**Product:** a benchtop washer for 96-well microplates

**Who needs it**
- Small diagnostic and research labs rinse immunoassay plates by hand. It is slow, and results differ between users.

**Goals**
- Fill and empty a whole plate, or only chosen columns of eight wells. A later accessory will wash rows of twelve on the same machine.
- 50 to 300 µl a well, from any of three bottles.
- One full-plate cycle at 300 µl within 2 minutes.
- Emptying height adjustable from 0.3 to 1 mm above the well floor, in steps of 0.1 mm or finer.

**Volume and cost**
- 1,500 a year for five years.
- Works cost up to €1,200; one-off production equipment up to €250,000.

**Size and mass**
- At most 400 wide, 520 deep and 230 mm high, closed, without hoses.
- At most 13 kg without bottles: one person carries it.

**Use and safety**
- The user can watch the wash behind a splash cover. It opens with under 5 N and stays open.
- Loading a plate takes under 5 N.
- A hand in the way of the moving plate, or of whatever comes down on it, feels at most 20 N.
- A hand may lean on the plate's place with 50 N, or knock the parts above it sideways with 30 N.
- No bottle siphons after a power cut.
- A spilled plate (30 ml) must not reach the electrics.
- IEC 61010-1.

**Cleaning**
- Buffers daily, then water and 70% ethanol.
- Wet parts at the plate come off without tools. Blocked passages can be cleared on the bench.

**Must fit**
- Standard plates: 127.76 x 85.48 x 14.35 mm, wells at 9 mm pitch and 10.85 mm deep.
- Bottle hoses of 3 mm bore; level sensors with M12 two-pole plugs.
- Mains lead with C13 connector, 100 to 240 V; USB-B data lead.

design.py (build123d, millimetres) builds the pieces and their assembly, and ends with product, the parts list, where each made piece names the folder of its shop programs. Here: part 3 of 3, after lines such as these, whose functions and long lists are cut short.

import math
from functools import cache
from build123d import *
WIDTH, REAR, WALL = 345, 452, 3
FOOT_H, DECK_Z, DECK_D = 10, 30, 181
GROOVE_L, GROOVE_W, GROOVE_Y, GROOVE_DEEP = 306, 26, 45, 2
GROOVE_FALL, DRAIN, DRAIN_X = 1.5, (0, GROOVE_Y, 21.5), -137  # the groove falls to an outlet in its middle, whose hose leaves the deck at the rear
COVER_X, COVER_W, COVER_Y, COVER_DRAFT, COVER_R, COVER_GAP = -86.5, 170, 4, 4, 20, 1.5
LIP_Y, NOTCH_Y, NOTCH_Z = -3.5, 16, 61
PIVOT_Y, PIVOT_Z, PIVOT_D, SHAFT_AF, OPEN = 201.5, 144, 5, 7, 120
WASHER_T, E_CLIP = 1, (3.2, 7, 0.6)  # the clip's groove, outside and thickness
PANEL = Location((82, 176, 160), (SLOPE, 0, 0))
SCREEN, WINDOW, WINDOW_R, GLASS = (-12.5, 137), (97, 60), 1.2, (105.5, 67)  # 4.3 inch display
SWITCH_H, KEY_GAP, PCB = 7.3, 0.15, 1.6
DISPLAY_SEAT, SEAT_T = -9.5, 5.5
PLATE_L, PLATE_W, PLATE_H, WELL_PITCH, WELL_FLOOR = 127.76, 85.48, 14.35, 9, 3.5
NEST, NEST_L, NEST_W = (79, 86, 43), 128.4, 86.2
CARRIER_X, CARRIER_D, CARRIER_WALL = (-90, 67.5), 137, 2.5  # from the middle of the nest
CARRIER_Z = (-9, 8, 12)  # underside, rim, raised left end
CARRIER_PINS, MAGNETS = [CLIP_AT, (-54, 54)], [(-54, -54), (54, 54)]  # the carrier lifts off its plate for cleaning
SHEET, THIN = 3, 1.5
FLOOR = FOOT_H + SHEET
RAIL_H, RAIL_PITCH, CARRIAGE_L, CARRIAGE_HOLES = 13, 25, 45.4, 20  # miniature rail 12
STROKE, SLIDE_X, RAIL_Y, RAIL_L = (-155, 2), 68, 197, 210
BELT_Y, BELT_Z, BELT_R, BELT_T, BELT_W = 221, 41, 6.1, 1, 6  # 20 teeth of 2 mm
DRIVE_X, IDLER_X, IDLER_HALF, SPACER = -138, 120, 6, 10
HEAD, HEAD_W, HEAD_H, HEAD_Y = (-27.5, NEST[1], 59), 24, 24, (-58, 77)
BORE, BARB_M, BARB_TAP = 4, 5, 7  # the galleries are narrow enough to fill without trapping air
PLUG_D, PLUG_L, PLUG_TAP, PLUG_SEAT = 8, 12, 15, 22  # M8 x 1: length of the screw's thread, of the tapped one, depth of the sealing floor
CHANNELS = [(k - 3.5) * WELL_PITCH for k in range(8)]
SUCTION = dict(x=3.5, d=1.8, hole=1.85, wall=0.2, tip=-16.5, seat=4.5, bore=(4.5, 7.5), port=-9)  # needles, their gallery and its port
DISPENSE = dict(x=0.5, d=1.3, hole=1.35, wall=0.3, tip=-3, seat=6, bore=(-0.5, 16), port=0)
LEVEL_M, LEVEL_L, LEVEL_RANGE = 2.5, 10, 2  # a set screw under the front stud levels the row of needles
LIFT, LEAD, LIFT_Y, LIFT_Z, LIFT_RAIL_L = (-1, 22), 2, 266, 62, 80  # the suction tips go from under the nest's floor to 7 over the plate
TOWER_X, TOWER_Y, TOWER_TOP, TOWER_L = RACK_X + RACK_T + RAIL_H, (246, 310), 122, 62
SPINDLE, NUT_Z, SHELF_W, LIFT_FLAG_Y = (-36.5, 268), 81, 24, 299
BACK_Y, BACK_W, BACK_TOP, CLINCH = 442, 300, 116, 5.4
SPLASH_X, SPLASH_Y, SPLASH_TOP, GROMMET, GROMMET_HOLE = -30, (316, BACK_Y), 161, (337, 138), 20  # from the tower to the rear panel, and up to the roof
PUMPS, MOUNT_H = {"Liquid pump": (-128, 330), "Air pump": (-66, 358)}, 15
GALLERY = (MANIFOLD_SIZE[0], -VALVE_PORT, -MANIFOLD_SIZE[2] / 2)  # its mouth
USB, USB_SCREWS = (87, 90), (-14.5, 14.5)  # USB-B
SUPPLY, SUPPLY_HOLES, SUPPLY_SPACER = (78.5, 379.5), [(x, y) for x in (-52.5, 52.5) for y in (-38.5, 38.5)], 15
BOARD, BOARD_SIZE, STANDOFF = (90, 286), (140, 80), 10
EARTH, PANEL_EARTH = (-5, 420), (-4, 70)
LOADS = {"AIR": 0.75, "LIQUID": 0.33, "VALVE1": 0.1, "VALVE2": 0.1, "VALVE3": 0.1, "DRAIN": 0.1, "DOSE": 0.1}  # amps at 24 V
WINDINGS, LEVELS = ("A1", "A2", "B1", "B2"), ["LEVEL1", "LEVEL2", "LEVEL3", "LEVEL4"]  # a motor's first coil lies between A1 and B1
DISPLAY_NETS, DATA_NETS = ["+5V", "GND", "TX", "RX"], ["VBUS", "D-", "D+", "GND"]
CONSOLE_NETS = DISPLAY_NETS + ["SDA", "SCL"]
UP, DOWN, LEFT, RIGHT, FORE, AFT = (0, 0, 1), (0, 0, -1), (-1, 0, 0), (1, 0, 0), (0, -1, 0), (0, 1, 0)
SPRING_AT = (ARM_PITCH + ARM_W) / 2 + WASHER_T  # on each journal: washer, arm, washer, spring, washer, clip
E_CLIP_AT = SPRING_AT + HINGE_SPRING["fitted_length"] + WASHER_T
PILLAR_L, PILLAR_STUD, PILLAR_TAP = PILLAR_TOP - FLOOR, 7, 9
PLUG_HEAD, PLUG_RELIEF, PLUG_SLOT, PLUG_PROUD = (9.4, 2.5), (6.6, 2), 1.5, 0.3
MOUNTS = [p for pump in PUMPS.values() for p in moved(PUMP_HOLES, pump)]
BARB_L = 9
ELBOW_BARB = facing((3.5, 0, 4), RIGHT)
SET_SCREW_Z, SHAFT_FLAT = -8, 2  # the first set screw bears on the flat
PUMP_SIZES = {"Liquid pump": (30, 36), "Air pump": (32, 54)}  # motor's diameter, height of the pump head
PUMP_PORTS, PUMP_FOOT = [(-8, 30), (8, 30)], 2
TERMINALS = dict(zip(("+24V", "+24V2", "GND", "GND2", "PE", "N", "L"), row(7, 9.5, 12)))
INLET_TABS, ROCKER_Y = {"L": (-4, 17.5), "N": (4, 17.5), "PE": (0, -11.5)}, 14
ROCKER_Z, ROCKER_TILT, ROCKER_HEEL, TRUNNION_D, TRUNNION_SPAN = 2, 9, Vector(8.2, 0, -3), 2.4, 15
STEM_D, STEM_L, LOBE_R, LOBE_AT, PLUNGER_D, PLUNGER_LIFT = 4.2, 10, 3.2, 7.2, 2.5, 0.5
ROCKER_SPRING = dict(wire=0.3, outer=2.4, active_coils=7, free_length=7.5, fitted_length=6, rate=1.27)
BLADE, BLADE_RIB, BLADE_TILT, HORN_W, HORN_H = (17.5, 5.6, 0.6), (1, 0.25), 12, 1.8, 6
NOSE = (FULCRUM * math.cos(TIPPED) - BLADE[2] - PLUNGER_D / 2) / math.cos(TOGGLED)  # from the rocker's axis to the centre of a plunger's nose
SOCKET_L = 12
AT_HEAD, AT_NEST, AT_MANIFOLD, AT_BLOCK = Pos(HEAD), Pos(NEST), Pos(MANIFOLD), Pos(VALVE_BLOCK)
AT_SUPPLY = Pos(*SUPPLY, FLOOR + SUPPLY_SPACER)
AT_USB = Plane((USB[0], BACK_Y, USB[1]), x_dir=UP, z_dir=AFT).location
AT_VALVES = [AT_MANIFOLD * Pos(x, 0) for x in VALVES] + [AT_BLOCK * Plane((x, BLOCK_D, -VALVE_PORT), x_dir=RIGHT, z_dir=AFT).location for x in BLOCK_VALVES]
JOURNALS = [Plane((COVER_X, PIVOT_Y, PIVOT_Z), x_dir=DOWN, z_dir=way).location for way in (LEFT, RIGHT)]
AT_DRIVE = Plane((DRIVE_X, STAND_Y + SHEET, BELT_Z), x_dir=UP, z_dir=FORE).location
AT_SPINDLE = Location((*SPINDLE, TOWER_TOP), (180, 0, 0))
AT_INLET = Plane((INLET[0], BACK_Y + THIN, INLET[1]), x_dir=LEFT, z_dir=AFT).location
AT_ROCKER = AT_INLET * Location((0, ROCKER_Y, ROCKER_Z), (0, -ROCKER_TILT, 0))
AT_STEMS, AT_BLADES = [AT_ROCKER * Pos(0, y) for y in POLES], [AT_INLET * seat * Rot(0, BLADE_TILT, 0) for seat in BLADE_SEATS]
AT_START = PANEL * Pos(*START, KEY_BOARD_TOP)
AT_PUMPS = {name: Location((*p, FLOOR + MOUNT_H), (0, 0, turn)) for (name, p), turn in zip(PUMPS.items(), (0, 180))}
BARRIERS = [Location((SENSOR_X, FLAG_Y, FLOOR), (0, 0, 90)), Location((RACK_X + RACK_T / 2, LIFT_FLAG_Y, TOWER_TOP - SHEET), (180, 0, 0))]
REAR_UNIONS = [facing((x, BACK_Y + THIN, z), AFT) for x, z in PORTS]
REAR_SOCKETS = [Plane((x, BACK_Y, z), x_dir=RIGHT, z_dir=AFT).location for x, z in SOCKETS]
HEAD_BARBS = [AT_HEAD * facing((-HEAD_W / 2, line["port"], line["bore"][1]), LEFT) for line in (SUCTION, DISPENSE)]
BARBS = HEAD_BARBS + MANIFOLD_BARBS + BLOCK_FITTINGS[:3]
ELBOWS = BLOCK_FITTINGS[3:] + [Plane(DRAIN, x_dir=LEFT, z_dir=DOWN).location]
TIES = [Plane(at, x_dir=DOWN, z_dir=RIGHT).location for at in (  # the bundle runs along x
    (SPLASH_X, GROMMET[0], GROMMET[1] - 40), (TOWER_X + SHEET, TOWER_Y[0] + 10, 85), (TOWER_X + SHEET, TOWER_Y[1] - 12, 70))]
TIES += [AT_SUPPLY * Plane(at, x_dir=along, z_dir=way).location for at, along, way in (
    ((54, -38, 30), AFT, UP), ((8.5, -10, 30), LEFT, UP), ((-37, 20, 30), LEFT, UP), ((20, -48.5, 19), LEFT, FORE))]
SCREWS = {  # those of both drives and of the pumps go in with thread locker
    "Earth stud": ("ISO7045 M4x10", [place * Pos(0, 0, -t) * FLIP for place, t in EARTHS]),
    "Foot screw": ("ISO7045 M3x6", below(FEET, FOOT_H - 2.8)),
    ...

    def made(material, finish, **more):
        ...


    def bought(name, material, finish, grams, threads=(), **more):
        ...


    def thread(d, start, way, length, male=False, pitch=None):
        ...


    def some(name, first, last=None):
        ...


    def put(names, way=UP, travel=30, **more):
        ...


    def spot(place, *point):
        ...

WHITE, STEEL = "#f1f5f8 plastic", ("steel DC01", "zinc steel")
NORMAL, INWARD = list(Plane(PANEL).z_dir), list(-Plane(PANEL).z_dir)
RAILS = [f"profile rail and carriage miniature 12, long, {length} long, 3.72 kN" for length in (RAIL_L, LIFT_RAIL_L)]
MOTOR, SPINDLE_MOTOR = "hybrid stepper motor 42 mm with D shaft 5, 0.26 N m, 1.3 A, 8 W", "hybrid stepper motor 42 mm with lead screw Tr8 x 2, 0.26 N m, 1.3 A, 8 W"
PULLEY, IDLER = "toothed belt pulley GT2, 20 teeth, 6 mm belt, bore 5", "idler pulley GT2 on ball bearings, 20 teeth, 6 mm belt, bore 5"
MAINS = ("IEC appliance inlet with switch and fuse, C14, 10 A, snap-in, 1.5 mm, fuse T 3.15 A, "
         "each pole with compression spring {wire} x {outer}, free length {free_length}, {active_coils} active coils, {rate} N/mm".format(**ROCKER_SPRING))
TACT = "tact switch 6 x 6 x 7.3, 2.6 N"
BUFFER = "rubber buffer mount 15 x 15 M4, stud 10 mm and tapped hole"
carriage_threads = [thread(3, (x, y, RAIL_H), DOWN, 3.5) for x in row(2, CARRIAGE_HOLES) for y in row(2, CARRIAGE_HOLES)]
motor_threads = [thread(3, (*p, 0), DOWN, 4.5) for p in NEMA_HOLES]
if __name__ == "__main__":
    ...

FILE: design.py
    pieces = {
        "Chassis": made(*STEEL), "Rear panel": made(*STEEL), "Splash wall": made(*STEEL), "Tower": made(*STEEL),
        "Motor stand": made(*STEEL), "Idler stand": made(*STEEL), "Block stand": made(*STEEL), "Belt clamp": made(*STEEL),
        "Rack": made("stainless steel 304", "stainless steel"), "Carrier plate": made("stainless steel 430", "stainless steel"),  # ferritic, for the magnets
        "Hinge spring": made("spring steel", "zinc steel"), "Pane": made("PC", "clear"), "Valve block": made("PVDF", "white plastic"),
        "Clip": made("stainless spring steel 301", "stainless steel", flexible=True),
        "Deck": made("ABS", "#858f94 plastic"), "Housing": made("ABS V0", WHITE), "Console": made("ABS V0", WHITE), "Carrier": made("ABS", WHITE),
        "Cover": made("PC", "#0050c8 clear plastic"), "Hinge arm": made("PA6-GF30", "#10184a plastic"),
        "Keypad": made("PET", "#c3c9e8 plastic", flexible=True),
        "Hinge shaft": made("aluminium 6061-T6", "aluminium"),
        "Pillar": made("aluminium 6061-T6", "aluminium", threads=[thread(4, (0, 0, PILLAR_L + 1.5), UP, PILLAR_STUD - 1.5, True)]),
        "Carrier bracket": made("aluminium 6063-T6", "anodised aluminium"),
        "Head": made("PPSU", "white plastic", threads=[thread(PLUG_D, (line["bore"][0], HEAD_Y[0], line["bore"][1]), AFT, PLUG_TAP, pitch=1) for line in (SUCTION, DISPENSE)]),
        "Manifold": made("PVDF", "white plastic", threads=[thread(PLUG_D, GALLERY, LEFT, PLUG_TAP, pitch=1)]),
        "Sealing screw": made("PVDF", "white plastic", threads=[thread(PLUG_D, (0, 0, -PLUG_RELIEF[1]), DOWN, PLUG_L - PLUG_RELIEF[1], True, 1)]),
        "Suction needle": made("stainless steel 316", "stainless steel"), "Dispense needle": made("stainless steel 316", "stainless steel"),
        "Head stud": made("stainless steel 303", "stainless steel"),
        "Main board": made("FR4", "green"), "Key board": made("FR4", "green")}
    for name, piece in pieces.items():
        piece["folder"] = name.lower().replace(" ", "_")
    pieces |= {name: {"bought": kind} for name, (kind, _) in SCREWS.items()}
    pieces |= {
        "Insert": {"bought": "INSERT M4x8"}, "Clinch nut": {"bought": "CLINCH M4"}, "O-ring": {"bought": "ORING 4.5x1", "material": "rubber EPDM"},
        "Earth nut": {"bought": "ISO4032 M4"}, "Lock nut": {"bought": "ISO4035 M5"}, "Mount nut": {"bought": "ISO10511 M4"},
        "Hinge washer": {"bought": "ISO7089 M5"}, "E-clip": {"bought": "DIN6799 3.2"}, "Magnet": {"bought": "MAGNET 6x3"},
        "Carrier pin": {"bought": "ISO2338 3x6", "material": "stainless steel 303"}, "Guide pin": {"bought": "ISO2338 3x32", "material": "stainless steel 303"},
        "Levelling screw": bought("set screw M2.5 x 10, flat point, with locking patch", "stainless steel 304", "stainless steel", 0.3, [thread(LEVEL_M, (0, 0, 0), UP, LEVEL_L, True)]),
        "Lock washer": bought("lock washer DIN 7980 M3", "zinc steel", "zinc steel", 0.1),
        "Earth washer": bought("toothed earthing washer M4", "zinc steel", "zinc steel", 0.3),
        "Foot": bought("rubber foot 15 x 10, screw hole M3, 5 kg", "rubber", "black rubber", 2),  # its screw bears on a moulded-in steel washer
        "Grommet": bought("rubber grommet 15 in hole 20, panel 1.5", "rubber", "black rubber", 1.9),
        "Tube grommet": bought("rubber grommet 11 in hole 15, panel 3", "rubber", "dark grey rubber", 1),
        "Tie mount": bought("self-adhesive cable tie mount 19 x 19", "PA66", "white plastic", 0.7),
        "Standoff": bought("hexagon standoff M3 x 10, male-female, 5.5 across flats, brass", "brass", "brass", 2,
                           [thread(3, (0, 0, 0), DOWN, 6, True), thread(3, (0, 0, STANDOFF), DOWN, 7)]),
        "Pump mount": bought(BUFFER, "rubber, 55 shore a", "black rubber", 2.4, flexible=True),
        "Mount stud": bought(BUFFER, "zinc steel", "zinc steel", 2.9, [thread(4, (0, 0, 0), DOWN, 10, True)]),
        "Mount bush": bought(BUFFER, "zinc steel", "zinc steel", 2.3, [thread(4, (0, 0, MOUNT_H), DOWN, 4)]),
        "Carrier rail": bought(RAILS[0], "bearing steel", "ground steel", 137), "Lift rail": bought(RAILS[1], "bearing steel", "ground steel", 52),
        "Carrier carriage": bought(RAILS[0], "bearing steel", "ground steel", 54, carriage_threads),
        "Lift carriage": bought(RAILS[1], "bearing steel", "ground steel", 54, carriage_threads),
        "Carrier motor": bought(MOTOR, "laminated steel", "black paint", 216, motor_threads), "Motor shaft": bought(MOTOR, "stainless steel 303", "ground steel", 8),
        "Lift motor": bought(SPINDLE_MOTOR, "laminated steel", "black paint", 214, motor_threads),
        "Lead screw": bought(SPINDLE_MOTOR, "stainless steel 304", "rolled steel", 35, [thread(8, (0, 0, 3), UP, 97, True, LEAD)]),
        "Lead nut": bought("flanged lead screw nut Tr8 x 2", "brass", "brass", 14, [thread(8, (0, 0, 1.5), DOWN, 15, pitch=LEAD)]),
        "Pulley": bought(PULLEY, "aluminium 6061", "aluminium", 6, [thread(3, Vector(0, 0, SET_SCREW_Z) + Vector(way) * 2.5, way, 5.5) for way in (RIGHT, AFT)]),
        "Set screw": bought("set screw M3 x 5", "steel 45H", "black steel", 0.2, [thread(3, (0, 0, 0), UP, 5, True)]),
        "Idler": bought(IDLER, "aluminium 6061", "aluminium", 4), "Idler sleeve": bought(IDLER, "stainless steel 440C", "ground steel", 3),
        "Spacer": bought("aluminium round spacer M5 x 10, plain, outside 10", "aluminium", "aluminium", 1.5),
        "Supply spacer": bought("aluminium round spacer M3 x 15, plain, outside 6", "aluminium", "aluminium", 0.8),
        "Belt": bought("timing belt round-tooth 2 mm, 6 wide, endless, 556 long", "rubber", "black rubber", 4, flexible=True),
        "Light barrier": bought("slot light barrier 5 mm, 5 V 0.1 W, with leads", "PBT", "black plastic", 3),
        "Barb": bought("hose barb M5 with sealing edge, hose 3 mm, PVDF", "PVDF", "white plastic", 0.4, [thread(BARB_M, (0, 0, 0), DOWN, 4.5, True)]),
        "Elbow": bought("swivel hose elbow M5 with sealing edge, hose 3 mm, PVDF", "PVDF", "white plastic", 0.8, [thread(BARB_M, (0, 0, 0), DOWN, 4.5, True)]),
        "Union": bought("bulkhead hose union M8, hose 3 mm, PVDF", "PVDF", "#aeb6bd plastic", 2, [thread(8, (0, 0, 0), DOWN, 10, True)]),
        "Union nut": bought("thin nut M8, PVDF", "PVDF", "white plastic", 0.7, [thread(8, (0, 0, 0), UP, 4)]),
        # The pump runs on against its bypass, and the dispense valve times the dose at 8 ml/s: 50 ms for 50 microlitres a well, 300 ms for 300.
        "Valve": bought("isolating solenoid valve 2/2, Kv 0.06, 5 ms, face mount with EPDM seal, closed at rest, with socket, 24 V 2.5 W", "PEEK", "black plastic", 40),
        "Liquid pump": bought("diaphragm liquid pump 0.6 l/min, 1 bar, with built-in bypass valve set to 0.5 bar, 24 V 8 W", "PP", "dark grey plastic", 260),
        "Air pump": bought("diaphragm vacuum pump 12 l/min, 24 V 18 W", "aluminium", "aluminium", 560),
        "Power supply": bought("enclosed power supply 24 V 108 W, 4.5 A, 129 x 97 x 30, with terminal cover", "aluminium", "aluminium", 340, [thread(3, (*p, 0), UP, 2) for p in SUPPLY_HOLES]),
        "Mains inlet": bought(MAINS, "pa6", "black plastic", 25.7), "Rocker": bought(MAINS, "pc", "red plastic", 1.5),
        "Rocker plunger": bought(MAINS, "PA66", "white plastic", 0.03), "Contact blade": bought(MAINS, "brass", "silver", 0.6),
        "Rocker spring": bought(MAINS, "spring steel", "zinc steel", 0.03),
        "Sensor socket": bought("round panel socket M12 with solder pins, 2 poles", "zinc alloy", "nickel", 6, [thread(12, (0, 0, 0), UP, SOCKET_L, True, 1)]),
        "USB socket": bought("USB-B panel socket with screw ears, moulded on a screened lead", "PVC", "black plastic", 10, [thread(3, (x, 0, 0), DOWN, 7) for x in USB_SCREWS]),
        "Socket nut": bought("panel nut M12 x 1", "brass", "nickel", 1, [thread(12, (0, 0, 0), UP, 2, pitch=1)]),
        "Display": bought("serial colour display module 4.3 inch, 480 x 272, 5 V 1.2 W", "glass", "#2a2fd0 plastic", 95),
        "Start switch": bought(TACT, "PA6", "black plastic", 0.2), "Start plunger": bought(TACT, "PA6", "black plastic", 0.1),
        "Microplate": bought("microplate 96 wells, flat bottom", "PS", "clear light blue", 45, prop=True)}

    head = ["Head-1", *some("Suction needle", 8), *some("Dispense needle", 8), *some("Head stud", 2), *some("Sealing screw", 2), *some("O-ring", 2), *some("Barb", 2)]

    def plug_steps(k, way):
        return [{"group": f"plug {k}", "steps": [put(f"Sealing screw-{k}"), put(f"O-ring-{k}", [-c for c in way], in_place="opened")]}, put(f"@plug {k}", way)]

    def journal_steps(k, way):
        return [*[put(name, way, 40) for name in (f"Hinge washer-{k}", f"Hinge arm-{k}", f"Hinge washer-{k + 2}", f"Hinge spring-{k}", f"Hinge washer-{k + 4}")], put(f"E-clip-{k}")]

    order = [
        put("Chassis-1"), put(some("Foot", 4), DOWN), put(some("Foot screw", 4), DOWN),
        put("Earth stud-1", DOWN), put("Earth washer-1"), put("Earth nut-1"),
        put(["Carrier rail-1", "Carrier carriage-1"]), put(some("Rail screw", 6)),
        put(some("Rail screw", 7, 8), aside={"Carrier carriage-1": [-60, 0, 0]}), put(some("Stop screw", 2)), put(some("Lock nut", 2), DOWN),
        put("Light barrier-1"), put(some("Barrier screw", 2)),
        {"group": "drive", "steps": [put("Motor stand-1"), put(["Carrier motor-1", "Motor shaft-1"], AFT), put(some("Motor screw", 4), FORE), put("Pulley-1", FORE), put("Set screw-1"), put("Set screw-2", LEFT)]},
        put("@drive", travel=70),

        {"group": "idler", "steps": [put("Idler stand-1"), put("Spacer-1", FORE), put(["Idler sleeve-1", "Idler-1"], FORE), put("Idler screw-1", FORE), put("Lock nut-5", AFT)]},
        put("@idler", travel=70), put(some("Stand screw", 4), DOWN),
        put("Carrier bracket-1", travel=40), put(some("Bracket screw", 4)), put("Belt-1", in_place="wound"), put("Belt clamp-1"), put(some("Clamp screw", 4)),
        {"group": "lift", "steps": [
            put("Tower-1"), put("Light barrier-2", DOWN, 15), put(some("Barrier screw", 3, 4), DOWN, 15),
            put(["Lift rail-1", "Lift carriage-1"], LEFT, 70), put("Rail screw-9", LEFT, 70, aside={"Lift carriage-1": [0, 0, 15]}),
            put(some("Rail screw", 10, 11), LEFT, 70, aside={"Lift carriage-1": [0, 0, -15]}), put(some("Stop screw", 3, 4), LEFT, 70), put(some("Lock nut", 3, 4), RIGHT),
            {"group": "rack", "steps": [put("Rack-1"), put("Guide pin-1", DOWN), put("Levelling screw-1", DOWN)]},
            put("@rack", LEFT, 70), put(some("Lock washer", 4), LEFT, 60), put(some("Rack screw", 4), LEFT, 60), put("Lead nut-1", path=[[0, 0, -31], [-50, 0, 0]]),
            put(["Lift motor-1", "Lead screw-1"], travel=105), put(some("Motor screw", 5, 8), DOWN, 12)]},
        put("@lift", travel=70), put(some("Stand screw", 5, 8), DOWN),
        put(some("Supply spacer", 4)), put("Power supply-1"), put(some("Supply screw", 4), DOWN), put(some("Standoff", 6)), put("Main board-1"), put(some("Board screw", 6)),
        *[put([f"{part}-{k}" for part in ("Mount stud", "Pump mount", "Mount bush")]) for k in range(1, len(MOUNTS) + 1)],
        put(some("Mount nut", 8), DOWN), put(["Liquid pump-1", "Air pump-1"]), put(some("Pump screw", 8)),
        {"group": "rear", "steps": [
            put("Rear panel-1"), put(some("Clinch nut", 4)), put(["Mains inlet-1", "Rocker-1", *some("Rocker spring", 2), *some("Rocker plunger", 2), *some("Contact blade", 2)], AFT, 40),
            put(some("Sensor socket", 4) + ["USB socket-1"], FORE), put(some("Socket nut", 4) + some("USB screw", 2), AFT),
            put(some("Union", 3), AFT), put(some("Union nut", 3), FORE), put("Earth stud-2", AFT), put("Earth washer-2", FORE), put("Earth nut-2", FORE),
            {"group": "valves", "steps": [put("Manifold-1"), *plug_steps(3, RIGHT), put(some("Barb", 3, 5), AFT), put("Barb-6"), put(some("Valve", 3)), put(some("Valve screw", 6))]},
            put("@valves", FORE), put(some("Manifold screw", 2), AFT)]},
        put("@rear", AFT, 60), {"group": "splash", "steps": [put("Splash wall-1"), put(some("Clinch nut", 5, 6)), put(some("Clinch nut", 7, 8), FORE), put("Grommet-1", RIGHT)]},
        put("@splash", travel=150), put(some("Panel screw", 6), DOWN), put(some("Panel screw", 7, 8), AFT),
        {"group": "block", "steps": [put("Valve block-1"), put("Barb-9", LEFT), put("Elbow-1", RIGHT), put("Elbow-2"), put(some("Valve", 4, 5), AFT), put(some("Valve screw", 7, 10), AFT),
                                     put("Block stand-1", DOWN), put(some("Block screw", 2), DOWN)]},
        put("@block", travel=100), put(some("Stand screw", 9, 10), DOWN), put(some("Tie mount", 4, 6)), put("Tie mount-7", FORE, 6), put(some("Tie mount", 3), RIGHT, 6),
        {"group": "deck", "steps": [put("Deck-1"), put("Elbow-3", DOWN)]}, put("@deck", path=[[0, 0, 3.5], [0, -200, 0]]), put(some("Deck screw", 6), DOWN),
        {"group": "carrier plate", "steps": [put("Carrier plate-1"), put(some("Carrier pin", 2))]},
        put("@carrier plate", path=[[0, -30, 0], [150, 0, 0]]), put(some("Nose screw", 3)),
        {"group": "carrier", "steps": [put("Carrier-1"), put(some("Magnet", 2), DOWN), put("Clip-1"), put("Clip screw-1")]},
        {"group": "head", "steps": [
            put("Head-1"), put(some("Suction needle", 8) + some("Dispense needle", 8), DOWN), put(some("Head stud", 2), RIGHT), put(some("Barb", 2), LEFT),
            *plug_steps(1, FORE), *plug_steps(2, FORE)]},
        put("@head", travel=40),
        {"group": "hood", "steps": [
            put("Housing-1"), put(some("Insert", 4), DOWN), put(some("Tube grommet", 2), FORE),
            {"group": "hinge", "steps": [put("Hinge shaft-1"), *journal_steps(1, LEFT), *journal_steps(2, RIGHT)]},
            put("@hinge", path=[[0, 45, 0], [0, 0, -150]]), put(some("Shaft screw", 2), DOWN),
            put("Cover-1", path=[[0, 0, 2], [0, -60, 0]]), put(some("Arm screw", 4), DOWN),
            {"group": "console", "steps": [
                put("Console-1"), {"group": "keys", "steps": [put("Key board-1"), put(["Start switch-1", "Start plunger-1"], NORMAL)]},
                put("@keys", INWARD), put(some("Key board screw", 8), INWARD), put("Display-1", INWARD), put(some("Display screw", 4), INWARD), put("Pane-1", NORMAL), put("Keypad-1", NORMAL)]},
            put("@console", NORMAL, 100), put(some("Console screw", 4), INWARD), put(some("Pillar", 4), DOWN)]},
        put("@hood", travel=170), put(some("Pillar screw", 4), DOWN),
        put(some("Barb", 7, 8), path=[[0, -30, 0], [0, 0, -55], [150, 0, 0]]),  # through the grommets: no hose is tied to the hood
        put("@carrier", path=[[0, 0, 4], [15, 0, 0], [0, 0, 6], [0, -170, 0]]), put("Microplate-1")]

    def end(copy, by, place, at=(0, 0, 0), out=UP, **more):
        return {"on": copy, "by": by, "at": spot(place, *at), "out": list(Vector(spot(place, *out)) - place.position), **more}

    def socket(ref, board="Main board-1"):
        return {"board": board, "ref": ref, "keyed": "label"}

    def tie(k, radius, aside=0):
        return {"tie": f"Tie mount-{k}", "at": spot(TIES[k - 1], 0, aside, 4.6 + radius), "along": list(Plane(TIES[k - 1]).x_dir)}

    def forks(*nets):
        place, pins = AT_SUPPLY, {net: (-55, TERMINALS[net], 17) for net in nets}
        return end("Power supply-1", "fork", place, pins[nets[1]], LEFT, pins={net: spot(place, *p) for net, p in pins.items()})

    def lines(nets, a, b, size, amps, first=1):
        colours = ("red", "black", "blue", "green", "yellow", "white")
        return [[net, f"{a}.{first + k}", f"{b}.{k + 1}", f"{size} {colours[k]}", amps] for k, net in enumerate(nets)]

    def lead(name, a, b, run, nets, size, amps, after="Tie mount-3", **holds):
        return {"name": name, "after": after, "ends": {"a": a, "b": b}, "holds": holds, "runs": [{"via": ["a", *run, "b"], "cover": "twisted"}], "wires": lines(nets, "a", "b", size, amps)}

    def hose(name, a, b, run, after="Tie mount-3", kind="white silicone"):
        return {"name": name, "after": after, "ends": {"a": a, "b": b}, "runs": [["a", *run, "b"]], "cables": [{"kind": f"{kind} hose 5x3", "d": 5, "from": "a", "to": "b", "colour": "white"}]}

    def barb(k):
        return end(f"Barb-{k}", "fitting", BARBS[k - 1], (0, 0, 4))

    def elbow(k):
        return end(f"Elbow-{k}", "fitting", ELBOWS[k - 1] * ELBOW_BARB, (0, 0, 1))

    def union(k):
        return end(f"Union-{k}", "fitting", REAR_UNIONS[k - 1], (0, 0, -11), DOWN)

    def plug(copy, pins, place, at, out=UP):
        return end(copy, f"JST PH {pins}", place, at, out, row=RIGHT, keyed="label")

    def port(pump, k):
        return end(f"{pump}-1", "fitting", AT_PUMPS[pump], (*PUMP_PORTS[k], PUMP_SIZES[pump][1] + 1))

    def windings(axis):
        return [f"{axis}_{WINDINGS[k]}" for k in (2, 0, 1, 3)]

    # Wires and inner hoses
    COIL_AMPS = 0.7  # peak, as the drivers are trimmed
    through_wall = [[SPLASH_X + x, *GROMMET] for x in (8, -8)]
    harnesses = [
        {"name": "Mains", "after": "Tie mount-3",
         "ends": {"inlet": end("Mains inlet-1", "spade 4.8", AT_INLET, (0, 3, -25), DOWN, pins={net: spot(AT_INLET, *p, -25) for net, p in INLET_TABS.items()}),
                  "supply": forks("PE", "N", "L"), "earth": end("Earth stud-1", "ring M4", Pos(*EARTH, FLOOR + 0.8), out=FORE, row=UP),
                  "panel": end("Earth stud-2", "ring M4", Pos(PANEL_EARTH[0], BACK_Y - 0.8, PANEL_EARTH[1]), out=RIGHT, row=FORE)},
         "holds": {"tie": tie(5, 2.7), "y": tie(6, 2.7)},
         "runs": [{"via": ["inlet", 65, "tie", 60, "y"], "cover": "sleeve"}, {"via": ["y", 60, "supply"], "cover": "sleeve"}, ["y", 100, "earth"], ["y", 75, "panel"]],
         "wires": [["L", "inlet.L", "supply.L", "0.75 mm2 brown", 1], ["N", "inlet.N", "supply.N", "0.75 mm2 blue", 1],
                   ["PE", "inlet.PE", "earth.1", "0.75 mm2 green-yellow"], *[["PE", "earth.1", to, "0.75 mm2 green-yellow"] for to in ("supply.PE", "panel.1")]]},
        {"name": "24 V", "after": "Tie mount-3", "ends": {"supply": forks("+24V", "GND"), "board": socket("J1")}, "runs": [["supply", 85, "board"]],
         "wires": [["VIN", "supply.+24V", "board.1", "AWG20 red", 2.5], ["GND", "supply.GND", "board.2", "AWG20 black", 2.5]]},
        {"name": "Wet side", "after": "Tie mount-3",
         "ends": {"loads": socket("J6"), "block": socket("J10"), "drive": socket("J2"), "motor": plug("Carrier motor-1", 4, AT_DRIVE, (21.15, 0, -29), RIGHT),
                  **{load: plug(f"{pump}-1", 2, AT_PUMPS[pump], (0, -40, PUMP_SIZES[pump][0] + 3)) for load, pump in zip(LOADS, ("Air pump", "Liquid pump"))},
                  **{load: plug(f"Valve-{k + 1}", 2, AT_VALVES[k], (0, 0, 38)) for k, load in enumerate(list(LOADS)[2:])}},  # each plug passes the grommet
         "holds": {"tie": tie(1, 3.6), "y1": {"at": [-95, GROMMET[0], 135], "along": LEFT}, "y2": {"at": [-115, 290, 108], "along": FORE}, "y3": {"at": [-92, 385, 128], "along": AFT}},
         "runs": [["tie", 115, [0, 332, 55], [20, 322, 58], "loads"], ["tie", 135, [0, 334, 66], [40, 322, 68], "block"], ["tie", 160, [0, 330, 72], [26, 320, 74], [46, 280, 66], "drive"],
                  {"via": ["tie", 120, *through_wall, "y1"], "cover": "braid"}, {"via": ["y1", 65, "y2"], "cover": "braid"}, {"via": ["y1", 50, "y3"], "cover": "braid"},
                  ["y2", 50, "LIQUID"], ["y2", 60, "motor"], ["y2", 60, "DRAIN"], ["y2", 70, "DOSE"], ["y3", 75, "AIR"], *[["y3", 65, f"VALVE{k}"] for k in (1, 2, 3)]],
         "wires": lines(windings("CARRIER"), "drive", "motor", "AWG24", COIL_AMPS)
         + [w for k, (load, amps) in enumerate(LOADS.items()) for w in lines(["+24V", load], ("loads", "block")[k // 5], load, "AWG24", amps, 2 * (k % 5) + 1)]},
        lead("Lift motor", socket("J3"), end("Lift motor-1", "lead", AT_SPINDLE, (21.15, 0, -29), RIGHT), [100, "tie", 85], windings("LIFT"), "AWG24", COIL_AMPS, tie=tie(2, 1.8)),
        lead("Carrier home", socket("J4"), end("Light barrier-1", "lead", BARRIERS[0], (5, -3.5, 8), FORE), [50], ["+5V", "CARRIER_HOME", "GND"], "AWG26", 0.02),
        lead("Lift home", socket("J5"), end("Light barrier-2", "lead", BARRIERS[1], (5, -3.5, 8), FORE), [135, "tie", 70, [13, 304, 98], [3, 313, 110]], ["+5V", "LIFT_HOME", "GND"], "AWG26", 0.02, tie=tie(3, 1.5)),
        {"name": "Rear sockets", "after": "Tie mount-3",
         "ends": {"board": socket("J7"), **{name: end(copy, "solder", place, (0, 0, -8), DOWN) for name, copy, place in zip(LEVELS, some("Sensor socket", 4), REAR_SOCKETS)}},
         "holds": {"tie": tie(4, 2, 2.1), "y": {"at": [45, 385, 112], "along": AFT}},
         "runs": [{"via": ["board", 65, "tie", 125, [120, 368, 95], [75, 368, 112], "y"], "cover": "sleeve"}, *[["y", length, name] for length, name in zip((80, 65, 55, 60), LEVELS)]],
         "wires": [w for k, level in enumerate(LEVELS) for w in lines([level, "GND"], "board", level, "AWG26", 0.01, 2 * k + 1)]},
        {"name": "USB", "after": "Tie mount-3", "ends": {"board": socket("J11"), "socket": end("USB socket-1", "mould", AT_USB, (0, 0, -26), DOWN)},
         "holds": {"tie": tie(4, 2, -2.1)}, "runs": [["board", 80, "tie", 100, "socket"]],
         "cables": [{"kind": "4x0.08 screened USB cable", "d": 3.5, "from": "board", "to": "socket",
                     "cores": [[net, str(k), str(k), colour, 0.01] for k, (net, colour) in enumerate(zip(DATA_NETS, ("red", "white", "green", "black")), 1)]}]},
        lead("Display", socket("J2", "Key board-1"), end("Display-1", "JST PH 4", PANEL * Pos(*SCREEN, DISPLAY_SEAT), (0, -25.5, -PCB - 6), DOWN, row=RIGHT), [80], DISPLAY_NETS, "AWG26", 0.25, "Display-1"),
        lead("Console", socket("J8"), socket("J1", "Key board-1"), [90, "tie", 350, [62, 305, 72], [85, 265, 88], [140, 275, 95], [130, 315, 105], [78, 290, 118]],
             CONSOLE_NETS, "AWG26", 0.25, tie=tie(7, 1.5)),  # its loop lets the hood be lifted off and laid on its right side
        hose("Supply", barb(6), port("Liquid pump", 0), [110]),
        hose("Pressure", port("Liquid pump", 1), elbow(1), [210, [-112, 340, 98], [-75, 290, 88], [-64, 245, 100]], kind="PU"),
        hose("Waste", union(1), elbow(2), [250]),
        hose("Drain", elbow(3), barb(9), [355, [-90, GROOVE_Y + 2, 16], [DRAIN_X, 100, 16], [DRAIN_X, DECK_D, 17], [DRAIN_X, 200, 50]], kind="PU"),
        hose("Vacuum", union(2), port("Air pump", 0), [145, [-50, 390, 85], [-54, 350, 116]]),
        hose("Exhaust", union(3), port("Air pump", 1), [140, [-58, 390, 108], [-70, 348, 118]]),
        hose("Suction tube", barb(7), barb(1), [140], "Barb-7"),
        hose("Dispense tube", barb(8), barb(2), [120], "Barb-7")]

    def step(seconds, **move):
        return {"move": move, "seconds": seconds}

    def act(name, joint, grip, at, by, curve):
        return {"act": name, "joint": joint, "from": curve[0][0], "to": curve[-1][0], "grip": grip, "at": at, "hold": "Chassis-1", "by": by, "curve": curve, "source": "worked"}

    RAISED, PER_MM, FIRST_STRIP = 360 * LIFT[1] / LEAD, 360 / 40, HEAD[0] + SUCTION["x"] - NEST[0] + 5.5 * WELL_PITCH  # degrees of the spindle, of the pulley a mm; carrier's place
    DIPPED = 360 * (NEST[2] + WELL_FLOOR + 0.3 - HEAD[2] - SUCTION["tip"]) / LEAD  # suction tips 0.3 over the wells' floors
    TORQUE = round(260 * COIL_AMPS / 1.3 / math.sqrt(2))  # N mm in microsteps: stalled, the belt pulls 16 N of the 26 it bears
    lip, plate_side, swing = [COVER_X, LIP_Y + 1, DECK_Z], spot(AT_NEST, 0, -PLATE_W / 2 + 2, 10), [[0, 1.3], [20, 1.4], [60, 1.1], [111, 0], [OPEN, -0.2]]
    DRAG, hinge = 1.7, ["weight", *[[f"Hinge arm-{k % 2 + 1}", n] for k, n in enumerate(some("Hinge washer", 4))], *some("Hinge spring", 2)]  # N at the lip
    toggles = [*some("Rocker spring", 2), *[[f"Rocker plunger-{k}", f"Contact blade-{k}"] for k in (1, 2)]]
    product = {
        "name": "Microplate strip washer, 96 wells",
        "yearly": 1500,
        "pieces": pieces,
        "bodies": {
            "frame": ["Chassis-1"],
            "cover": ["Cover-1", *some("Hinge arm", 2), *some("Arm screw", 4)],
            "carrier": ["Carrier carriage-1", "Carrier bracket-1", "Belt clamp-1", "Carrier plate-1", *some("Carrier pin", 2), *some("Bracket screw", 4), *some("Clamp screw", 4), *some("Nose screw", 3)],
            "tray": ["Carrier-1", "Clip-1", "Clip screw-1", *some("Magnet", 2)],
            "pulley": ["Motor shaft-1", "Pulley-1", *some("Set screw", 2)], "idler": ["Idler-1"], "spindle": ["Lead screw-1"],
            "nut": ["Lead nut-1"], "lift": ["Lift carriage-1", "Rack-1", "Guide pin-1", "Levelling screw-1", *some("Lock washer", 4), *some("Rack screw", 4)],
            "head": head, "plate": ["Microplate-1"], "rocker": ["Rocker-1", *some("Rocker spring", 2)], "plunger": ["Start plunger-1"],
            **{f"blade {k}": [f"Contact blade-{k}"] for k in (1, 2)}, **{f"toggle {k}": [f"Rocker plunger-{k}"] for k in (1, 2)}},
        "joins": [*[[n, "Head-1", "glue"] for n in head if "needle" in n], *[[n, "Head-1", "press"] for n in some("Head stud", 2)],
                  *[[n, "Housing-1", "press"] for n in some("Insert", 4)],  # knurled and melted in
                  *[[n, "Rear panel-1" if k < 4 else "Splash wall-1", "press"] for k, n in enumerate(some("Clinch nut", 8))],
                  *[[n, on, "glue"] for n, on in zip(some("Tie mount", 7), ["Splash wall-1"] + ["Tower-1"] * 2 + ["Power supply-1"] * 4)],
                  *[[n, "Carrier plate-1", "press"] for n in some("Carrier pin", 2)], ["Guide pin-1", "Rack-1", "press"], *[[n, "Carrier-1", "glue"] for n in some("Magnet", 2)],
                  *[[n, "Housing-1", "snap"] for n in some("Tube grommet", 2)], ["Pane-1", "Console-1", "glue"], ["Keypad-1", "Pane-1", "glue"],
                  ["Keypad-1", "Console-1", "glue"], ["Mains inlet-1", "Rear panel-1", "snap"], ["Grommet-1", "Splash wall-1", "snap"], ["Start switch-1", "Key board-1", "solder"]],
        "joints": [
            {"name": "cover", "type": "hinge", "on": "frame", "moves": "cover", "at": [COVER_X, PIVOT_Y, PIVOT_Z], "axis": LEFT, "range": [0, OPEN], "holds_by": ["Hinge washer-3", "Hinge arm-1"]},
            {"name": "spindle", "type": "hinge", "on": "frame", "moves": "spindle", "at": [*SPINDLE, TOWER_TOP], "axis": DOWN, "range": [360 * s / LEAD for s in LIFT]},
            {"name": "nut", "type": "slide", "on": "frame", "moves": "nut", "at": [*SPINDLE, NUT_Z], "axis": UP, "range": list(LIFT)},
            {"name": "lift", "type": "slide", "on": "frame", "moves": "lift", "at": [TOWER_X, LIFT_Y, LIFT_Z], "axis": UP, "range": list(LIFT)},
            {"name": "pulley", "type": "hinge", "on": "frame", "moves": "pulley", "at": [DRIVE_X, BELT_Y, BELT_Z], "axis": AFT, "range": [PER_MM * s for s in STROKE],
             "after": {"spindle": RAISED, "lift": LIFT[1]}},  # the controller sees to this, there is no catch
            {"name": "idler", "type": "hinge", "on": "frame", "moves": "idler", "at": [IDLER_X, BELT_Y, BELT_Z], "axis": AFT},
            {"name": "carrier", "type": "slide", "on": "frame", "moves": "carrier", "at": [SLIDE_X, RAIL_Y, FLOOR + RAIL_H], "axis": RIGHT, "range": list(STROKE)},
            {"name": "head", "type": "slide", "on": "lift", "moves": "head", "at": HEAD, "axis": UP, "range": [0, 30], "lifts_off": True, "comes_out": True, "after": {"cover": OPEN}},
            {"name": "tray", "type": "slide", "on": "carrier", "moves": "tray", "at": spot(AT_NEST, *CARRIER_PINS[0], CARRIER_Z[0] + SHEET), "axis": UP, "range": [0, 10], "lifts_off": True, "comes_out": True, "after": {"cover": OPEN}},
            {"name": "plate", "type": "slide", "on": "tray", "moves": "plate", "at": NEST, "axis": UP, "range": [0, 125], "loose": True},  # it stays in the nest while the machine works
            {"name": "switch", "type": "hinge", "on": "frame", "moves": "rocker", "at": spot(AT_ROCKER, 0, 0, 0), "axis": UP, "range": [0, 2 * ROCKER_TILT], "holds_by": ["Rocker plunger-1", "Contact blade-1"]},
            *[{"name": f"blade {k}", "type": "hinge", "on": "frame", "moves": f"blade {k}", "at": spot(p, 0, 0, 0), "axis": DOWN, "range": [0, 2 * BLADE_TILT]} for k, p in enumerate(AT_BLADES, 1)],
            *[{"name": f"toggle {k}", "type": "slide", "on": "rocker", "moves": f"toggle {k}", "at": spot(p, 0, 0, -NOSE), "axis": list(Plane(p).z_dir), "range": [0, PLUNGER_LIFT]} for k, p in enumerate(AT_STEMS, 1)],
            {"name": "key", "type": "slide", "on": "frame", "moves": "plunger", "at": spot(AT_START, 0, 0, 0), "axis": INWARD, "range": [0, 0.3]}],
        "couples": [
            {"follows": "nut", "drive": "spindle", "ratio": LEAD / 360, "between": ["Lead nut-1", "Lead screw-1"]},
            {"follows": "idler", "drive": "pulley", "between": ["Idler-1", "Pulley-1"], "belt": "Belt-1"},
            {"follows": "carrier", "drive": "pulley", "ratio": 1 / PER_MM, "between": ["Belt clamp-1", "Pulley-1"], "belt": "Belt-1"}],  # the clamp is no wheel: it grips the upper run
        "followers": [{"joint": "lift", "between": ["Rack-1", "Lead nut-1"], "toward": -1},
                      *[{"joint": f"blade {k}", "between": [f"Contact blade-{k}", "Rocker-1"], "pushed": True} for k in (1, 2)],
                      *[{"joint": f"toggle {k}", "between": [f"Rocker plunger-{k}", f"Contact blade-{k}"], "toward": -1} for k in (1, 2)]],
        "springs": [{"copy": f"Hinge spring-{k}", "from": ["frame", spot(p, 0, 0, SPRING_AT)], "to": ["frame", spot(p, 0, 0, E_CLIP_AT - WASHER_T)]} for k, p in enumerate(JOURNALS, 1)]
        + [{"copy": f"Rocker spring-{k}", "from": ["rocker", spot(p, 0, 0, 0)], "to": [f"toggle {k}", spot(p, 0, 0, -ROCKER_SPRING["fitted_length"])]} for k, p in enumerate(AT_STEMS, 1)],
        "stops": [
            {"joint": "cover", "at": 0, "between": ["Cover-1", "Deck-1"]}, {"joint": "cover", "at": OPEN, "between": ["Hinge arm-1", "Housing-1"]},
            *[{"joint": "carrier", "at": s, "between": ["Carrier carriage-1", f"Stop screw-{k}"]} for k, s in zip((1, 2), STROKE)],
            *[{"joint": "lift", "at": s, "between": ["Lift carriage-1", f"Stop screw-{k}"]} for k, s in zip((3, 4), LIFT)],
            *[{"joint": "switch", "at": a, "between": ["Rocker-1", "Mains inlet-1"]} for a in (0, 2 * ROCKER_TILT)],
            *[{"joint": f"blade {k}", "at": a, "between": [f"Contact blade-{k}", "Mains inlet-1"]} for k in (1, 2) for a in (0, 2 * BLADE_TILT)],
            {"joint": "head", "at": 0, "between": ["Head stud-2", "Rack-1"]}, {"joint": "tray", "at": 0, "between": ["Carrier-1", "Carrier plate-1"]}],
        "bends": [["Clip-1", "Microplate-1"]],  # the fingers are drawn free
        "order": order,
        "harnesses": harnesses,
        "show": [step(0.7, cover=OPEN, spindle=RAISED),
                 *[s for k in (0, 1, 2, 11) for s in (step(0.2 if k in (1, 2) else 0.6, pulley=(FIRST_STRIP - k * WELL_PITCH) * PER_MM), step(0.35, spindle=DIPPED), step(0.35, spindle=RAISED))],
                 step(0.8, pulley=0), step(0.7, cover=0, spindle=0)],
        "spec": {
            "size": [WIDTH, 460, 200], "grams": 11500, "volts": 230, "watts": 80,
            "mates": [["Carrier-1", "SBS nest"], ["Microplate-1", "SBS plate"], ["Microplate-1", "wells 96"], ["Head-1", "pitch 9"]],
            "wetted": ["Head-1", "Manifold-1", "Valve block-1", "Elbow-1", "Suction needle-1", "Dispense needle-1", "Sealing screw-1", "O-ring-1", "Barb-1", "Union-1", "Valve-1", "Liquid pump-1", "Carrier-1"],
            "meets": ["water", "ethanol"], "range_c": [4, 45], "bar": 1,
            "loads": [{"on": "Head-1", "newtons": 30, "way": RIGHT, "at": spot(AT_HEAD, -HEAD_W / 2, 0, HEAD_H / 2)}, {"on": "Carrier-1", "newtons": 50, "way": DOWN, "at": NEST},
                      {"joint": "cover", "newtons": 30}, {"in": "Head-1", "bar": 1}, {"in": "Manifold-1", "bar": 1}, {"in": "Valve block-1", "bar": 1}],  # a hand that leans or knocks; the pump's pressure
            "flows": [{"of": "water", "bar": bar, "in": spot(place, 0, 0, 2), "out": spot(AT_HEAD, line["x"], CHANNELS[3], line["tip"] + 5), "bore": line["d"] - 2 * line["wall"]}
                      for place, line, bar in zip(HEAD_BARBS, (SUCTION, DISPENSE), (0.4, 1))],  # the first is 0.4 bar of vacuum and flows the other way
            "work": [{"drive": "spindle", "by": "motor", "out": "lift", "travel": LIFT[1] - LIFT[0], "newtons": 20, "rated": TORQUE},
                     {"drive": "pulley", "by": "motor", "out": "carrier", "travel": STROKE[1] - STROKE[0], "newtons": 10, "rated": TORQUE}],
            "acts": [
                act("switch on", "switch", "Rocker-1", spot(AT_INLET, 6.5, ROCKER_Y, 5.5), toggles, [[0, 3.2], [1.5, 4], [9, 1.3], [12, 0], [17.5, -1.8], [18, 4]]),
                {"act": "hose on barb", "mate": "silicone hose 5x3", "from": 0, "to": BARB_L, "hold": "Union-1", "at": spot(REAR_UNIONS[0], 0, 0, 3 + BARB_L),
                 "by": ["the hose's stretch over the barb"], "curve": [[0, 0], [4, 18], [BARB_L, 16]], "source": "worked"},
                act("cover open", "cover", "Cover-1", lip, hinge, [[a, DRAG + f] for a, f in swing]),
                act("lift head", "head", "Head-1", spot(AT_HEAD, 0, 20, HEAD_H / 2), ["weight", "the two tubes"], [[0, 1.5], [30, 1.7]]),
                act("carrier off", "tray", "Carrier-1", spot(AT_NEST, CARRIER_X[1] - 1, 0, 0), ["weight", *some("Magnet", 2)], [[0, 13], [1, 5], [3, 2], [10, 1.3]]),
                act("cover close", "cover", "Cover-1", lip, hinge, [[a, DRAG - f] for a, f in swing[::-1]]),
                act("plate in nest", "plate", "Microplate-1", plate_side, [["Clip-1", "Microplate-1"]], [[125, -0.4], [4.2, -0.4], [1.2, 2.4], [1, 1.3], [0, 1.3]]),
                act("key press", "key", "Start plunger-1", spot(AT_START, 0, 0, SWITCH_H), ["the tact switch's dome", "the film over it"], [[0, 0.4], [0.15, 3.5], [0.25, 2.7], [0.3, 5]]),
                act("plate from nest", "plate", "Microplate-1", plate_side, [["Clip-1", "Microplate-1"]], [[0, 2.5], [1, 2.5], [1.4, 1.2], [4.2, 0.4], [125, 0.4]])]},
    }
